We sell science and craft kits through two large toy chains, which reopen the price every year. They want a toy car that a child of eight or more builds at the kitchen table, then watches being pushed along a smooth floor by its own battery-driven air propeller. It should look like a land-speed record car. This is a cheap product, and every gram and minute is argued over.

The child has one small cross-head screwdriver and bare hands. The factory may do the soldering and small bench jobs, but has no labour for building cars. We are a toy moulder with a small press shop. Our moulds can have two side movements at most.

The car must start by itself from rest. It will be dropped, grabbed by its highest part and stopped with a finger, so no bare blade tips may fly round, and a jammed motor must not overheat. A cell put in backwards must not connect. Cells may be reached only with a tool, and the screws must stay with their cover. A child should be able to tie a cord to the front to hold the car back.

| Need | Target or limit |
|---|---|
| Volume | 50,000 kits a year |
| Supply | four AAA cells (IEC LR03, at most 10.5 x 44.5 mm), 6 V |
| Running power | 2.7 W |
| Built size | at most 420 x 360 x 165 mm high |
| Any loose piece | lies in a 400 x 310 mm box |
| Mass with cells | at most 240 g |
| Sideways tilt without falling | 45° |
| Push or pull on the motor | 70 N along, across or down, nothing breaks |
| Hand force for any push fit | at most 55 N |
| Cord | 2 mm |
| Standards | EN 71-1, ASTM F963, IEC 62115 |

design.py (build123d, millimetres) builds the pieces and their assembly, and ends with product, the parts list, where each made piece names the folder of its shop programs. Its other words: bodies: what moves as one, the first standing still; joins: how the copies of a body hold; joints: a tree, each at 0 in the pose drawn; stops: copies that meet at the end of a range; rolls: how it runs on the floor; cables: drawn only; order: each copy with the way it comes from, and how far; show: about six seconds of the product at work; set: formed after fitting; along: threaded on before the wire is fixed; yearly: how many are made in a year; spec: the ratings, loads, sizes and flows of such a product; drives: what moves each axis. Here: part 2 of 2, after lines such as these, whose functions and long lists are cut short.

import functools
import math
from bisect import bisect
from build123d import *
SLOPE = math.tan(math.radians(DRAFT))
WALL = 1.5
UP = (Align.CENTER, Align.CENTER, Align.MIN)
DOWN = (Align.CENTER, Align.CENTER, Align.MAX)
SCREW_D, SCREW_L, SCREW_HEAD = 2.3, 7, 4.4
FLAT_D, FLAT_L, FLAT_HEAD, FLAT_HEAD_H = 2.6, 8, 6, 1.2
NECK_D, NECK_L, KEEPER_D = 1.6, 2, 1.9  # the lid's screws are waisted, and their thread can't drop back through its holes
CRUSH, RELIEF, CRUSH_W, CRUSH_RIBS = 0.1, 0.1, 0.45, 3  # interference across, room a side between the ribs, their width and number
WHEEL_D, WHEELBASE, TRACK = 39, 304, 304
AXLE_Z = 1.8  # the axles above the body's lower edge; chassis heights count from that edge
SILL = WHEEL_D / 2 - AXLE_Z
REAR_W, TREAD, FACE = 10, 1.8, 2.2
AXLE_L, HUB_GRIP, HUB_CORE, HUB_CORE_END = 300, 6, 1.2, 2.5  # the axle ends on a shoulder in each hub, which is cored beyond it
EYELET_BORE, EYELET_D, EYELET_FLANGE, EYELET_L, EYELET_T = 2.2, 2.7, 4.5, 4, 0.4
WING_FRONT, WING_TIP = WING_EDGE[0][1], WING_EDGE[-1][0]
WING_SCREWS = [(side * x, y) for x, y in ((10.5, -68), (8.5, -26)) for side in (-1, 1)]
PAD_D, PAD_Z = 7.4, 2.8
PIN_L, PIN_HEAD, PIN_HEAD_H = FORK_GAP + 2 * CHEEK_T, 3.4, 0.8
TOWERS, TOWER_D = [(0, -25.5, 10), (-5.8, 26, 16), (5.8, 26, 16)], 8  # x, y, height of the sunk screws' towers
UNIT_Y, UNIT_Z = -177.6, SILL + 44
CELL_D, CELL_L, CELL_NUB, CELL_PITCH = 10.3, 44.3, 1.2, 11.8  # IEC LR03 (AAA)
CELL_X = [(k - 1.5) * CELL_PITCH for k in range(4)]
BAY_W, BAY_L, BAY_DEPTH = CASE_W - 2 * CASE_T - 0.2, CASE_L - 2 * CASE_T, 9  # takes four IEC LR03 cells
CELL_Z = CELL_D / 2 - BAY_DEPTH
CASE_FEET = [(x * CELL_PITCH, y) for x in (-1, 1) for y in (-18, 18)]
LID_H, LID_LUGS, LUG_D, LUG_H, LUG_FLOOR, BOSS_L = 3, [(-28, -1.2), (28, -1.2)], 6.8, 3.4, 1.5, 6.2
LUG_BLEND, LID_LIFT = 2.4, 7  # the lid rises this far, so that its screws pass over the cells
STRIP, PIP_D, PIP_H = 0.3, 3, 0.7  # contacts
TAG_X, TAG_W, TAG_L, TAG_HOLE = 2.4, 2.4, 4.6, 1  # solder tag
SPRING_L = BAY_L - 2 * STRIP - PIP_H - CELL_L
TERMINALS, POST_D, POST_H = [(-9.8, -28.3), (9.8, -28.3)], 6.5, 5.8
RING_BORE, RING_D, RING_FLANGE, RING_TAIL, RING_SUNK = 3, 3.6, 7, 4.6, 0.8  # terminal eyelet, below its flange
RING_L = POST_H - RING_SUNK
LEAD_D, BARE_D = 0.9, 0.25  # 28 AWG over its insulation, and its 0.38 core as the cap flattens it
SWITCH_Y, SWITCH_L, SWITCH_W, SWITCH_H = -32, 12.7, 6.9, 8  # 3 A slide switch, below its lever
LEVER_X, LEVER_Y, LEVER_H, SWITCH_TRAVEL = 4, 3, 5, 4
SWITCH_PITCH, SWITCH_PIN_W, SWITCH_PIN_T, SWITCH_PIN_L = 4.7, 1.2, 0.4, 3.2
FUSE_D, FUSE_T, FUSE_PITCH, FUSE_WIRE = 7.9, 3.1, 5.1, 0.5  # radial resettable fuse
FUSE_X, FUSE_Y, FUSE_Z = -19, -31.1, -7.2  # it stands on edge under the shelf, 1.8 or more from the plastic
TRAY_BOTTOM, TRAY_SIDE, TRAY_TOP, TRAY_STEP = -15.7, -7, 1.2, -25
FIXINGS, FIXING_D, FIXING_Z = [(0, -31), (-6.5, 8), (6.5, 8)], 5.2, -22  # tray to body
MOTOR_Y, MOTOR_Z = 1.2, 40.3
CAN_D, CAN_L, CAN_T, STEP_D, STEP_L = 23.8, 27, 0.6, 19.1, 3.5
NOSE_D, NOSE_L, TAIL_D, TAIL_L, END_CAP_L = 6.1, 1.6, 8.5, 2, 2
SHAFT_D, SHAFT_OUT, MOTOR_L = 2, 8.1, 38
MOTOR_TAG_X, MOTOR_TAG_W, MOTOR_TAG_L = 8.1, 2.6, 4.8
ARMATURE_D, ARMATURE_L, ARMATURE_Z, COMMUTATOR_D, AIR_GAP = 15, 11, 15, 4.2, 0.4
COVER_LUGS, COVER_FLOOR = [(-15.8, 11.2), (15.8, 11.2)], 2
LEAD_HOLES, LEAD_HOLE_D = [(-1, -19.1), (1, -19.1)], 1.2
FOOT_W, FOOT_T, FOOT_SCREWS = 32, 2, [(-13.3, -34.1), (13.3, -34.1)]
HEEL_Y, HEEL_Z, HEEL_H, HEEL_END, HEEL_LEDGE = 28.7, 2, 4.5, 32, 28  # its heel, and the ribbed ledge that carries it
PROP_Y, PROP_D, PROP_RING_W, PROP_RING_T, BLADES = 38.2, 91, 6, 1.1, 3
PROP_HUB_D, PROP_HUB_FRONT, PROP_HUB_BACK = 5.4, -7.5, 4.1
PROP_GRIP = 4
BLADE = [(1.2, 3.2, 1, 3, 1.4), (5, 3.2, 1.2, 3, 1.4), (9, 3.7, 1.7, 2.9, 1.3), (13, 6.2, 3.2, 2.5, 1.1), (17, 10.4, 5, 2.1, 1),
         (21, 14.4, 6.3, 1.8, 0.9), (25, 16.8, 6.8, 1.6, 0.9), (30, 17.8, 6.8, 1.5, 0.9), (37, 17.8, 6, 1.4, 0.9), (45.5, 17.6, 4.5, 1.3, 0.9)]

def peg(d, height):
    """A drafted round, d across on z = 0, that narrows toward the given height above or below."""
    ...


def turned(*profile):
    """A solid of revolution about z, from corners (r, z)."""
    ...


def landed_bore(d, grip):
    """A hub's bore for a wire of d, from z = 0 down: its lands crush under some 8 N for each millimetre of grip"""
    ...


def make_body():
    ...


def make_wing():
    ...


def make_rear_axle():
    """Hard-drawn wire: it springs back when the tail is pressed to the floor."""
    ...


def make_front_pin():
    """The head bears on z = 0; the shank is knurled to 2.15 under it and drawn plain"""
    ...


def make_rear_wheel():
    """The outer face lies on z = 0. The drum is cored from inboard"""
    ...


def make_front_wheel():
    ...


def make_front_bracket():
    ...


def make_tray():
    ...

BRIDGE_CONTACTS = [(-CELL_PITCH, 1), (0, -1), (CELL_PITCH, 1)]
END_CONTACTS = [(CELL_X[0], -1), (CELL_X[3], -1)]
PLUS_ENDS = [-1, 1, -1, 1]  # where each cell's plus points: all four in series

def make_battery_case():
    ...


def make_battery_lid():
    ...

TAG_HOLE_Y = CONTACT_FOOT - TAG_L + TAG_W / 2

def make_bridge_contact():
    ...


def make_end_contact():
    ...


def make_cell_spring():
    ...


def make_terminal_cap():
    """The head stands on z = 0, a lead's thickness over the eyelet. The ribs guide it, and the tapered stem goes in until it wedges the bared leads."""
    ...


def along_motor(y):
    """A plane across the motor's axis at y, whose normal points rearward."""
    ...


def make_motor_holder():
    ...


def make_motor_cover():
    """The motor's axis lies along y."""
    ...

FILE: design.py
def make_propeller():
    """Turns about +z and throws the air that way; the ring's middle lies on z = 0."""
    outer, half, hub, bore = PROP_D / 2, PROP_RING_W / 2, PROP_HUB_D / 2, (SHAFT_D - CRUSH) / 2
    inner, shaft_end = outer - PROP_RING_T, MOTOR_Y + CAN_L + SHAFT_OUT - PROP_Y
    with BuildPart() as blade:
        for radius, width, depth, middle, edge in BLADE:
            leading, trailing = (width / 2, -depth / 2), (-width / 2, depth / 2)
            with BuildSketch(Plane.YZ.offset(radius)):
                with BuildLine():
                    faces = [Spline((leading[0], leading[1] + way * edge / 2), (0, way * middle / 2), (trailing[0], trailing[1] + way * edge / 2)) for way in (1, -1)]
                    Line(faces[0] @ 0, faces[1] @ 0)
                    Line(faces[0] @ 1, faces[1] @ 1)
                make_face()
        loft()
        Cylinder(outer - PROP_RING_T / 2, 20, mode=Mode.INTERSECT)
    with BuildPart() as propeller:
        lean = SLOPE * half
        add(turned((outer, 0), (outer - lean, half), (inner + lean, half), (inner, 0), (inner + lean, -half), (outer - lean, -half)))
        add(turned((0, PROP_HUB_FRONT), (hub - 0.3, PROP_HUB_FRONT), (hub, 0), (hub - 0.15, PROP_HUB_BACK - 0.6), (hub - 0.7, PROP_HUB_BACK), (0, PROP_HUB_BACK)))
        with PolarLocations(0, BLADES):
            add(blade.part)
        with Locations((0, 0, shaft_end)):  # lands grip the 2 mm shaft, whose end takes the thrust on a shoulder
            add(landed_bore(SHAFT_D, PROP_GRIP + 0.5), mode=Mode.SUBTRACT)
        mouth, lands = bore + 0.2, shaft_end - PROP_GRIP
        add(turned((0, PROP_HUB_FRONT), (mouth + 0.3, PROP_HUB_FRONT), (mouth, PROP_HUB_FRONT + 0.3), (mouth - 0.05, lands - 0.5), (bore - 0.05, lands + 0.1), (0, lands + 0.1)),
            mode=Mode.SUBTRACT)
        with Locations((0, 0, shaft_end)):
            add(peg(SHAFT_D - 0.7, PROP_HUB_BACK - 2 - shaft_end), mode=Mode.SUBTRACT)
    return propeller.part


# Bought parts

def make_motor_can():
    r, shoulder, bore = CAN_D / 2, CAN_L - STEP_L, SHAFT_D / 2 + 0.02
    return turned((r, END_CAP_L), (r, shoulder - 0.5), (r - 0.5, shoulder), (STEP_D / 2, shoulder), (STEP_D / 2, CAN_L - 0.5), (STEP_D / 2 - 0.5, CAN_L),
                  (NOSE_D / 2, CAN_L), (NOSE_D / 2, CAN_L + NOSE_L), (bore, CAN_L + NOSE_L), (bore, CAN_L - 1.5), (NOSE_D / 2, CAN_L - 1.5), (NOSE_D / 2, CAN_L - CAN_T),
                  (STEP_D / 2 - CAN_T, CAN_L - CAN_T), (STEP_D / 2 - CAN_T, shoulder - CAN_T), (r - CAN_T, shoulder - CAN_T), (r - CAN_T, END_CAP_L))


def make_motor_end_cap():
    r = CAN_D / 2
    with BuildPart() as cap:
        add(turned((NOSE_D / 2, 0), (r, 0), (r, END_CAP_L), (r - CAN_T, END_CAP_L), (r - CAN_T, 5), (r - CAN_T - 1, 5), (r - CAN_T - 1, 1.5), (NOSE_D / 2, 1.5)))
        with GridLocations(2 * MOTOR_TAG_X, 0, 2, 1):
            Box(0.4, MOTOR_TAG_W, 4, mode=Mode.SUBTRACT)
    return cap.part


def make_motor_bearing():
    bore = SHAFT_D / 2 + 0.02
    return turned((bore, -TAIL_L), (TAIL_D / 2 - 1.6, -TAIL_L), (TAIL_D / 2 - 1.3, 0.4 - TAIL_L), (TAIL_D / 2 - 0.3, 0.4 - TAIL_L), (TAIL_D / 2, 0.7 - TAIL_L),
                  (TAIL_D / 2, 0), (NOSE_D / 2, 0), (NOSE_D / 2, 2), (bore, 2))


def make_motor_brush():
    with BuildPart() as brush:
        with BuildSketch(Plane.YZ.offset(MOTOR_TAG_X)):
            with Locations((0, (7 - MOTOR_TAG_L) / 2)):
                RectangleRounded(MOTOR_TAG_W, 7 + MOTOR_TAG_L, 1)
            with Locations((0, 1.3 - MOTOR_TAG_L)):
                Circle(0.5, mode=Mode.SUBTRACT)
        extrude(amount=0.2, both=True)
        with BuildSketch(Plane.XY.offset(4)):  # leaf on the commutator
            ride = COMMUTATOR_D / 2 + 0.02
            Polygon((MOTOR_TAG_X, 0.6), (MOTOR_TAG_X, 0.9), (2, ride + 0.3), (-2, ride + 0.3), (-2, ride), (2, ride), align=None)
        extrude(amount=2)
    return brush.part


def make_motor_magnet():
    with BuildPart() as magnet:
        with BuildSketch(Plane.XZ):
            with Locations((ARMATURE_D / 2 + AIR_GAP, ARMATURE_Z)):
                Rectangle(CAN_D / 2 - CAN_T - ARMATURE_D / 2 - AIR_GAP, ARMATURE_L + 3, align=(Align.MIN, Align.CENTER))
        revolve(axis=Axis.Z, revolution_arc=125)
    return magnet.part


def make_motor_rotor():
    r, tail, tip = SHAFT_D / 2, CAN_L + SHAFT_OUT - MOTOR_L, CAN_L + SHAFT_OUT
    with BuildPart() as rotor:  # three poles with their coils, commutator and thrust collars
        with BuildSketch(Plane.XY.offset(ARMATURE_Z)):
            Circle(ARMATURE_D / 2)
            Circle(ARMATURE_D / 2 - 1.1, mode=Mode.SUBTRACT)
            with PolarLocations(ARMATURE_D / 2, 3, start_angle=60):
                Rectangle(4, 2, mode=Mode.SUBTRACT)
            with PolarLocations(ARMATURE_D / 4 - 0.3, 3):
                Rectangle(ARMATURE_D / 2 - 0.6, 2)
        extrude(amount=ARMATURE_L / 2, both=True)
        with Locations((0, 0, ARMATURE_Z)), PolarLocations(4, 3):
            Box(3.4, 5.4, ARMATURE_L + 3)
        add(turned((0, tail), (r - 0.3, tail), (r, tail + 0.3), (r, 2.2), (COMMUTATOR_D / 2, 2.2), (COMMUTATOR_D / 2, CAN_L - 1.7), (r, CAN_L - 1.7),
                   (r, tip - 0.2), (r - 0.2, tip), (0, tip)))
    return rotor.part


def eyelet(bore, d, flange, length):
    return turned((bore / 2, -length), (d / 2 - 0.1, -length), (d / 2, 0.3 - length), (d / 2, 0), (flange / 2, 0), (flange / 2, EYELET_T - 0.15),
                  (flange / 2 - 0.2, EYELET_T), (bore / 2 + 0.2, EYELET_T), (bore / 2, EYELET_T - 0.2))


def make_bearing_eyelet():
    return eyelet(EYELET_BORE, EYELET_D, EYELET_FLANGE, EYELET_L)


def make_terminal_eyelet():
    with BuildPart() as ring:
        add(eyelet(RING_BORE, RING_D, RING_FLANGE, RING_L + EYELET_T))
        add(turned((RING_D / 2 - 0.2, -RING_L), (RING_TAIL / 2, -RING_L), (RING_TAIL / 2, -RING_L - 0.3), (RING_D / 2 - 0.2, -RING_L - 0.3)))  # rolled over under the holder's foot
    return ring.part


def make_switch_body():
    with BuildPart() as body:
        Box(SWITCH_L, SWITCH_W, SWITCH_H, align=UP)
        with Locations((0, 0, SWITCH_H)):
            Box(LEVER_X + SWITCH_TRAVEL, LEVER_Y + 0.2, 1, align=DOWN, mode=Mode.SUBTRACT)
        with GridLocations(SWITCH_PITCH, 0, 3, 1):
            Box(SWITCH_PIN_W, SWITCH_PIN_T, SWITCH_PIN_L, align=DOWN)
    return body.part


def make_switch_lever():
    with BuildPart() as lever:
        with Locations((0, 0, SWITCH_H - 0.95)):
            Box(LEVER_X, LEVER_Y, LEVER_H + 0.95, align=UP)
        chamfer(lever.edges().group_by(Axis.Z)[-1], 0.3)
    return lever.part


PLUS_TAG, MINUS_TAG = [(x - TAG_X, -BAY_L / 2, CELL_Z + TAG_HOLE_Y) for x, _ in END_CONTACTS]


def make_fuse():
    """It stands on its formed legs: one goes through the plus contact's tag, the other lies on the switch's outer pin"""
    side, centre = FUSE_PITCH / 2, Vector(FUSE_X, FUSE_Y, FUSE_Z)
    tag = Vector(PLUS_TAG) - centre
    pin = Vector(-SWITCH_PITCH, SWITCH_Y - SWITCH_PIN_T / 2, 0.6 - SWITCH_H - SWITCH_PIN_L) - centre
    short = [(0, side, 0), (0, side, tag.Z), tag + (0, -2, 0), tag + (0, 1.2, 0)]
    long = [(0, -side, 0), (0, -side, tag.Z), pin + (-3, -0.4, 0), pin + (1, -0.4, 0)]
    with BuildPart() as fuse:
        Cylinder(FUSE_D / 2, FUSE_T, rotation=(0, 90, 0))
        fillet(fuse.edges().filter_by(GeomType.CIRCLE), 1.2)
        for corners in (short, long):
            with BuildLine() as leg:
                FilletPolyline(*corners, radius=0.8)
            with BuildSketch(Plane(corners[0])):
                Circle(FUSE_WIRE / 2)
            sweep(path=leg.wires()[0])
        with Locations(Plane(tag, z_dir=(0, -1, 0)), Plane(pin, z_dir=(0, -1, 0))):  # the solder
            Cone(0.85, 0.6, 0.9, align=UP)
    return fuse.part


def make_cell():
    r, shoulder = CELL_D / 2, CELL_L - CELL_NUB
    return turned((0, 0), (r - 0.4, 0), (r, 0.5), (r, shoulder - 0.5), (r - 0.4, shoulder), (1.85, shoulder), (1.85, CELL_L), (0, CELL_L))


PAN_HEAD = [(SCREW_HEAD / 2 - less, z) for less, z in ((0, 0), (0, 1.1), (0.3, 1.6), (0.75, 1.9))]


def pointed(d, length):
    return [(0.25, -length), (d / 2, 0.8 * d - length), (d / 2, 0)]


def screw(d, shank, head):
    top = head[-1][1]
    with BuildPart() as part:
        add(turned((0, shank[0][1]), *shank, *head, (0, top)))
        with BuildSketch(Plane.XY.offset(top)):
            Rectangle(d, 0.5)
            Rectangle(0.5, d)
        extrude(amount=-0.9, mode=Mode.SUBTRACT)
    return part.part


def make_small_screw():
    return screw(SCREW_D, pointed(SCREW_D, SCREW_L), PAN_HEAD)


def make_lid_screw():
    """Blunt and waisted: it is wound through the lid once, and then turns freely in it and lifts it."""
    r, neck = SCREW_D / 2, NECK_D / 2
    return screw(SCREW_D, [(neck, -SCREW_L), (r, 0.6 - SCREW_L), (r, -NECK_L), (neck, -NECK_L), (neck, 0)], PAN_HEAD)


def make_flat_top_screw():
    r = FLAT_HEAD / 2
    return screw(FLAT_D, pointed(FLAT_D, FLAT_L), [(r, 0), (r, FLAT_HEAD_H - 0.3), (r - 0.3, FLAT_HEAD_H)])


if __name__ == "__main__":
    chassis, front, unit = Pos(0, 0, SILL), Pos(0, -WHEELBASE, SILL), Pos(0, UNIT_Y, UNIT_Z)
    motor = unit * along_motor(MOTOR_Y).location
    flipped = Rot(180, 0, 0)
    small_screw, lid_screw, flat_screw, cell, spring = make_small_screw(), make_lid_screw(), make_flat_top_screw(), make_cell(), make_cell_spring()
    rear_wheel, bearing_eyelet, terminal_eyelet, terminal_cap = make_rear_wheel(), make_bearing_eyelet(), make_terminal_eyelet(), make_terminal_cap()
    bridge_contact, end_contact, magnet, brush = make_bridge_contact(), make_end_contact(), make_motor_magnet(), make_motor_brush()

    def on_axle(x):
        return chassis * Plane((x, 0, AXLE_Z), x_dir=(0, 0, 1), z_dir=(math.copysign(1, x), 0, 0)).location

    def in_bay(x, end, inward=0.0):
        return unit * Plane((x, end * (BAY_L / 2 - inward), CELL_Z), x_dir=(end, 0, 0), z_dir=(0, -end, 0)).location

    assembly = Compound(children=[
        chassis * make_body(),  # Body-1
        chassis * make_wing(),  # Wing-1
        on_axle(0) * make_rear_axle(),  # Rear axle-1
        *[on_axle(side * WING_TIP) * bearing_eyelet for side in (-1, 1)],  # Bearing eyelet
        *[on_axle(side * (TRACK + REAR_W) / 2) * rear_wheel for side in (-1, 1)],  # Rear wheel
        front * make_front_bracket(),  # Front bracket-1
        Pos(0, -WHEELBASE) * on_axle(0) * make_front_wheel(),  # Front wheel-1
        Pos(0, -WHEELBASE) * on_axle(PIN_L / 2 - SLOPE * (AXLE_Z - PIN_HEAD / 2)) * make_front_pin(),  # Front pin-1
        unit * make_tray(),  # Tray-1
        unit * make_battery_case(),  # Battery case-1
        unit * make_battery_lid(),  # Battery lid-1
        *[in_bay(x, end) * bridge_contact for x, end in BRIDGE_CONTACTS],  # Bridge contact
        *[in_bay(x, end) * end_contact for x, end in END_CONTACTS],  # End contact
        *[in_bay(x, -plus, STRIP) * spring for x, plus in zip(CELL_X, PLUS_ENDS)],  # Cell spring
        *[in_bay(x, -plus, STRIP + SPRING_L) * cell for x, plus in zip(CELL_X, PLUS_ENDS)],  # Cell
        unit * Pos(0, SWITCH_Y, -SWITCH_H) * make_switch_body(),  # Switch body-1
        unit * Pos(-SWITCH_TRAVEL / 2, SWITCH_Y, -SWITCH_H) * make_switch_lever(),  # Switch lever-1
        unit * Pos(FUSE_X, FUSE_Y, FUSE_Z) * make_fuse(),  # Fuse-1
        *[unit * Pos(x, y, POST_H) * terminal_eyelet for x, y in TERMINALS],  # Terminal eyelet
        *[unit * Pos(x, y, POST_H + EYELET_T + LEAD_D) * terminal_cap for x, y in TERMINALS],  # Terminal cap
        unit * make_motor_holder(),  # Motor holder-1
        unit * Pos(0, 0, MOTOR_Z) * make_motor_cover(),  # Motor cover-1
        motor * make_motor_can(),  # Motor can-1
        motor * make_motor_end_cap(),  # Motor end cap-1
        motor * make_motor_bearing(),  # Motor bearing-1
        *[motor * Rot(0, 0, turn) * brush for turn in (180, 0)],  # Motor brush
        *[motor * Rot(0, 0, turn + 27.5) * magnet for turn in (0, 180)],  # Motor magnet
        motor * make_motor_rotor(),  # Motor rotor-1
        unit * along_motor(PROP_Y).location * Rot(0, 0, -87.5) * make_propeller(),  # Propeller-1
        *[chassis * Pos(x, y, PAD_Z) * flipped * small_screw for x, y in WING_SCREWS],  # Small screw
        *[front * Pos(x, y, z - WALL) * flipped * small_screw for x, y, z in TOWERS],  # Small screw
        *[unit * Pos(x, y, FOOT_T) * small_screw for x, y in FOOT_SCREWS],  # Small screw
        unit * Pos(0, HEEL_Y, HEEL_Z + FOOT_T) * small_screw,  # Small screw
        *[unit * Pos(x, y, MOTOR_Z + COVER_FLOOR) * small_screw for x, y in COVER_LUGS],  # Small screw
        *[unit * Pos(x, y, TRAY_BOTTOM) * flipped * small_screw for x, y in CASE_FEET],  # Small screw
        *[unit * Pos(x, y, LUG_FLOOR) * lid_screw for x, y in LID_LUGS],  # Lid screw
        *[unit * Pos(x, y, FIXING_Z - WALL) * flipped * flat_screw for x, y in FIXINGS],  # Flat-top screw
    ])


def copies(name, first, last):
    return [f"{name}-{k}" for k in range(first, last + 1)]


def lead(finish, *way, d=LEAD_D):
    """A lead through points of the power unit, each with the direction in which it runs there."""
    return {"d": d, "finish": finish,
            "through": [["frame", [x, y + UNIT_Y, z + UNIT_Z], list(heading)] for (x, y, z), heading in way]}


MOTOR_ANGLE, CASE_ANGLE = 0, -78  # degrees round a terminal at which its two leads come in, between the cap's ribs
UNDER_CAP = POST_H + EYELET_T + LEAD_D / 2
BARE_AT, BARE_BEND = (RING_BORE - BARE_D) / 2, 0.8  # a bared end lies on the eyelet's wall, and bends over its lip


def at_terminal(s, angle, radius, z=UNDER_CAP):
    """A point beside a terminal's axis, and the way toward that axis."""
    (x, y), out = TERMINALS[1], Vector(1, 0).rotate(Axis.Z, angle)
    return (s * (x + radius * out.X), y + radius * out.Y, z), (-s * out.X, -out.Y, 0)


def bared_end(s, angle):
    """It goes on from the insulation, over the eyelet's lip and down beside the cap's stem, into which it is pressed."""
    cut = BARE_BEND * (1 - math.sqrt(0.5))
    lip, (x, y, _) = at_terminal(s, angle, BARE_AT + cut, UNDER_CAP - cut)
    down = [(at_terminal(s, angle, BARE_AT, z)[0], (0, 0, -1)) for z in (UNDER_CAP - BARE_BEND, POST_H - 3)]
    return lead("nickel", at_terminal(s, angle, BARE_AT + BARE_BEND), (lip, (x, y, -1)), *down, d=BARE_D)


def motor_lead(finish, s):
    (hole_x, hole_y), post_y = LEAD_HOLES[1], TERMINALS[1][1]
    return lead(finish, ((s * MOTOR_TAG_X, MOTOR_Y - MOTOR_TAG_L, MOTOR_Z), (0, -1, 0)), ((s * 7.8, -10, 34), (0, -0.3, -1)),
                ((s * 4.6, -15, 25.5), (-s * 0.7, -0.7, 0)), ((s * hole_x, hole_y, 31), (0, 0, 1)), ((s * hole_x, hole_y, 36), (0, 0, 1)),
                ((s * 3, -23, 40.5), (s * 0.5, -1, 0)), ((s * 12, -28, 28), (s * 0.5, -0.15, -1)), ((s * 17.7, post_y, 11.1), (0, 0, -1)),
                at_terminal(s, MOTOR_ANGLE, RING_FLANGE / 2), at_terminal(s, MOTOR_ANGLE, BARE_AT + BARE_BEND))


def to_terminal(s):
    """From under the shelf, out through the tray's notch and up to the terminal."""
    return [((s * 16.2, -35.2, -6.8), (0, -0.3, 1)), ((s * 15.1, -37.5, -2.8), (-s * 0.3, -1, 0.8)), ((s * 14.4, -40.5, 2), (0, 0, 1)),
            ((s * 13, -36.5, 6.5), (-s * 0.35, 1, 0.1)), at_terminal(s, CASE_ANGLE, RING_FLANGE / 2), at_terminal(s, CASE_ANGLE, BARE_AT + BARE_BEND)]


RED, BLACK = "#d01c1f plastic", "black plastic"
MOTOR = "small brushed DC motor 260, round can 23.8 x 27, 6 V, 7500 rpm without load, 2.6 ohm"
SWITCH = "slide switch SS12D10G5, SPDT, 12.7 x 6.9, 4 mm travel, lever 5, 3 A 250 V"
PIN_END = -SWITCH_H - SWITCH_PIN_L
SPRUNG_CONTACTS = [*copies("Bridge contact", 1, 3), "End contact-2"]
ABOVE, BELOW = [0, 0, 1], [0, 0, -1]

product = {
    "name": "Wind powered racer car kit",
    "yearly": 50000,
    "pieces": {
        "Body": {"folder": "body", "material": "ABS", "finish": RED},
        "Wing": {"folder": "wing", "material": "ABS", "finish": BLACK},
        "Rear axle": {"folder": "rear_axle", "material": "spring steel", "finish": "nickel"},
        "Rear wheel": {"folder": "rear_wheel", "material": "PP", "finish": BLACK},
        "Front bracket": {"folder": "front_bracket", "material": "ABS", "finish": BLACK},
        "Front wheel": {"folder": "front_wheel", "material": "PP", "finish": BLACK},
        "Front pin": {"folder": "front_pin", "material": "cold-heading steel C10C", "finish": "nickel"},
        "Tray": {"folder": "tray", "material": "ABS", "finish": RED},
        "Battery case": {"folder": "battery_case", "material": "ABS", "finish": BLACK},
        "Battery lid": {"folder": "battery_lid", "material": "ABS", "finish": BLACK},
        "Bridge contact": {"folder": "bridge_contact", "material": "brass C260", "finish": "nickel", "set": True},
        "End contact": {"folder": "end_contact", "material": "brass C260", "finish": "nickel", "set": True},
        "Cell spring": {"folder": "cell_spring", "material": "spring steel", "finish": "nickel"},
        "Terminal cap": {"folder": "terminal_cap", "material": "PP", "finish": BLACK},
        "Motor holder": {"folder": "motor_holder", "material": "ABS", "finish": BLACK},
        "Motor cover": {"folder": "motor_cover", "material": "ABS", "finish": BLACK},
        "Propeller": {"folder": "propeller", "material": "PP", "finish": RED},
        "Motor can": {"bought": MOTOR, "material": "steel", "finish": "zinc steel", "grams": 9},
        "Motor end cap": {"bought": MOTOR, "material": "PA6", "finish": "white plastic", "grams": 1},
        "Motor bearing": {"bought": MOTOR, "material": "bronze", "finish": "nickel", "grams": 0.8},
        "Motor brush": {"bought": MOTOR, "material": "phosphor bronze", "finish": "nickel", "grams": 0.1},
        "Motor magnet": {"bought": MOTOR, "material": "ferrite", "finish": "dark grey paint", "grams": 4},
        "Motor rotor": {"bought": MOTOR, "material": "steel", "finish": "steel", "grams": 9},
        "Switch body": {"bought": SWITCH, "material": "zinc steel", "finish": "zinc steel", "grams": 1.54},
        "Switch lever": {"bought": SWITCH, "material": "pom", "finish": BLACK, "grams": 0.3},
        "Fuse": {"bought": "resettable PTC fuse MF-R050, radial, holds 0.5 A, trips at 1 A, 60 V", "material": "copper", "finish": "yellow paint",
                 "grams": 0.4},
        "Bearing eyelet": {"bought": "brass eyelet 2.2 x 2.7 x 4, flange 4.5 (flanged plain bush)", "material": "brass", "finish": "brass", "grams": 0.1},
        "Terminal eyelet": {"bought": "nickel-plated brass terminal eyelet 3 x 3.6 x 6, flange 7", "material": "brass", "finish": "nickel", "grams": 0.3, "set": True},
        "Cell": {"bought": "CELL AAA", "grams": 11.5},
        "Small screw": {"bought": f"TAPPING {SCREW_D}x{SCREW_L}"},
        "Lid screw": {"bought": f"captive pan-head cross-recess tapping screw {SCREW_D} x {SCREW_L}, waisted to {NECK_D}", "material": "steel", "finish": "nickel",
                      "grams": 0.35, "threads": [{"male": True, "d": SCREW_D, "pitch": -1, "from": [0, 0, -NECK_L], "to": [0, 0, -SCREW_L]}]},
        "Flat-top screw": {"bought": f"flat-top cross-recess tapping screw {FLAT_D} x {FLAT_L}", "material": "steel", "finish": "zinc steel", "grams": 0.5,
                           "threads": [{"male": True, "d": FLAT_D, "pitch": -1.1, "from": [0, 0, 0], "to": [0, 0, -FLAT_L]}]},
    },
    "bodies": {
        "frame": ["Body-1"],
        "rear axle": ["Rear axle-1", "Rear wheel-1", "Rear wheel-2"],
        "front wheel": ["Front wheel-1"],
        "propeller": ["Motor rotor-1", "Propeller-1"],
        "switch": ["Switch lever-1"],
    },

    "joins": [
        *[[name, "Wing-1", "press"] for name in copies("Bearing eyelet", 1, 2)],  # the wheels' hubs then shut them in
        *[[name, "Rear axle-1", "press"] for name in copies("Rear wheel", 1, 2)],
        ["Front pin-1", "Front bracket-1", "press"],
        ["Switch body-1", "Battery case-1", "press"],  # the holder's foot then shuts it in
        *[["Fuse-1", name, "solder"] for name in ("End contact-1", "Switch body-1")],
        *[[name, "Motor holder-1", "stake"] for name in copies("Terminal eyelet", 1, 2)],
        *[[name, "Battery case-1", "stake"] for name in [*copies("Bridge contact", 1, 3), *copies("End contact", 1, 2)]],  # tabs folded over
        *[[spring, plate, "solder"] for spring, plate in zip(copies("Cell spring", 1, 4), SPRUNG_CONTACTS)],
        *[[f"Terminal cap-{k}", f"Terminal eyelet-{k}", "press"] for k in (1, 2)],
        ["Motor cover-1", "Motor can-1", "clamp"],
        ["Propeller-1", "Motor rotor-1", "press"],
    ],
    "joints": [
        {"name": "propeller", "type": "hinge", "on": "frame", "moves": "propeller", "at": [0, UNIT_Y + MOTOR_Y + CAN_L, UNIT_Z + MOTOR_Z], "axis": [0, 1, 0]},
        {"name": "rear axle", "type": "hinge", "on": "frame", "moves": "rear axle", "at": [0, 0, WHEEL_D / 2], "axis": [1, 0, 0]},
        {"name": "front wheel", "type": "hinge", "on": "frame", "moves": "front wheel", "at": [0, -WHEELBASE, WHEEL_D / 2], "axis": [1, 0, 0]},
        {"name": "switch", "type": "slide", "on": "frame", "moves": "switch", "at": [-SWITCH_TRAVEL / 2, UNIT_Y + SWITCH_Y, UNIT_Z], "axis": [1, 0, 0],
         "range": [0, SWITCH_TRAVEL]},  # on at 0, off at the far end
    ],
    "stops": [{"joint": "switch", "at": end, "between": ["Switch lever-1", "Switch body-1"]} for end in (0, SWITCH_TRAVEL)],
    # Direct drive. On fresh cells the propeller takes 2.6 mN m at 5400 rpm and pushes with 0.17 N, against 0.04 N of rolling resistance.
    "drives": [{"joint": "propeller", "by": ["Motor can-1", "Motor rotor-1"], "rated": 0.0026, "peak": 0.01, "speed": 32400}],
    "rolls": {"along": [0, -1, 0], "wheels": [["front wheel", "Front wheel-1"], ["rear axle", "Rear wheel-1"], ["rear axle", "Rear wheel-2"]]},
    # One rail: 6 V from four AAA cells in series, 0.45 A running and 1.4 A stalled. The 3 A switch is the only stop.
    # The fuse holds 0.5 A and is sure to trip at 1 A; a stall still draws 1.05 A from cells that are down to 1.2 V.
    # Plus contact > fuse > switch > red lead > right terminal > red motor lead > motor > black motor lead > left terminal > black lead > minus contact.
    "cables": [
        lead("red plastic", ((0, SWITCH_Y - SWITCH_PIN_T / 2, PIN_END + 0.3), (-0.3, -1, -0.3)), ((-5, -35.3, -12.2), (-1, 0, 0)), ((-11, -35.2, -12.2), (-1, 0, 0)), *to_terminal(-1)),
        lead(BLACK, (MINUS_TAG, (0, -1, 0)), ((15.9, -31, -11.8), (0.1, -1, 0.25)), *to_terminal(1)),
        motor_lead("red plastic", -1),
        motor_lead(BLACK, 1),
        *[bared_end(s, angle) for s in (-1, 1) for angle in (MOTOR_ANGLE, CASE_ANGLE)],
    ],
    "order": [
        {"put": ["Body-1"]},
        {"group": "rear end", "steps": [
            {"put": ["Wing-1"]},
            {"put": ["Rear axle-1"], "from": [1, 0, 0], "travel": AXLE_L},
            *[{"put": [f"{name}-{k}"], "from": [side, 0, 0], "travel": 30} for name in ("Bearing eyelet", "Rear wheel") for k, side in ((1, -1), (2, 1))]]},
        {"put": ["@rear end"], "from": BELOW, "travel": 30},
        {"put": copies("Small screw", 1, 4), "from": BELOW, "travel": 20},
        {"group": "front wheel unit", "steps": [
            {"put": ["Front bracket-1"]},
            {"put": ["Front wheel-1"], "from": ABOVE, "travel": 35},
            {"put": ["Front pin-1"], "from": [1, 0, 0], "travel": 25}]},
        {"put": ["@front wheel unit"], "from": BELOW, "travel": 40},
        {"put": copies("Small screw", 5, 7), "from": BELOW, "travel": 30},
        {"group": "power unit", "steps": [
            {"put": ["Battery case-1"]},
            *[{"group": f"sprung contact-{k}", "steps": [{"put": [plate]}, {"put": [f"Cell spring-{k}"], "from": [0, plus, 0], "travel": 10}]}
              for k, (plate, plus) in enumerate(zip(SPRUNG_CONTACTS, PLUS_ENDS), 1)],  # soldered before they meet the plastic
            *[{"put": [name], "from": ABOVE, "travel": 25} for name in ["End contact-1", *copies("@sprung contact", 1, 4)]],
            {"put": ["Switch body-1", "Switch lever-1"], "from": ABOVE, "travel": 20},
            {"put": ["Fuse-1"], "path": [[0, -2, 0], [0, 0, -15]]},
            {"group": "holder", "steps": [  # the eyelets are rolled over while the foot's underside is free
                {"put": ["Motor holder-1"]},
                {"put": copies("Terminal eyelet", 1, 2), "from": ABOVE, "travel": 15}]},
            {"put": ["@holder"], "from": ABOVE, "travel": 25},
            {"put": copies("Small screw", 8, 10), "from": ABOVE, "travel": 60},
            {"put": ["Motor can-1", "Motor end cap-1", "Motor bearing-1", *copies("Motor brush", 1, 2), *copies("Motor magnet", 1, 2), "Motor rotor-1"],
             "from": [0, 1, 0], "travel": 45},
            {"put": ["Motor cover-1"], "from": ABOVE, "travel": 25},
            {"put": copies("Small screw", 11, 12), "from": ABOVE, "travel": 25},
            {"put": copies("Terminal cap", 1, 2), "from": ABOVE, "travel": 15},
            {"put": ["Tray-1"], "from": BELOW, "travel": 25},
            {"put": copies("Small screw", 13, 16), "from": BELOW, "travel": 30},
            {"put": ["Propeller-1"], "from": [0, 1, 0], "travel": 20}]},
        {"put": ["@power unit"], "from": ABOVE, "travel": 50},
        {"put": copies("Flat-top screw", 1, 3), "from": BELOW, "travel": 35},
        {"put": copies("Cell", 1, 4), "path": [[0, 0, 13], [60, 0, 0]]},
        {"group": "lid", "steps": [{"put": ["Battery lid-1"]}, {"put": copies("Lid screw", 1, 2), "from": ABOVE, "travel": 20}]},
        {"put": ["@lid"], "path": [[0, 0, LID_LIFT], [70, 0, 0]]},  # its screws draw it down the last stretch
    ],
    "show": [
        {"move": {"switch": SWITCH_TRAVEL}, "seconds": 0.5},
        {"move": {"switch": 0}, "seconds": 0.5},
        {"move": {"propeller": 1080, "roll": 60}, "seconds": 1.5},
        {"move": {"propeller": 5400, "roll": 600}, "seconds": 3.5, "steady": True},
    ],
    "spec": {"size": [376, 318, 147], "grams": 205, "volts": 6, "watts": 2.7},  # the mass, with cells, is an estimate
}
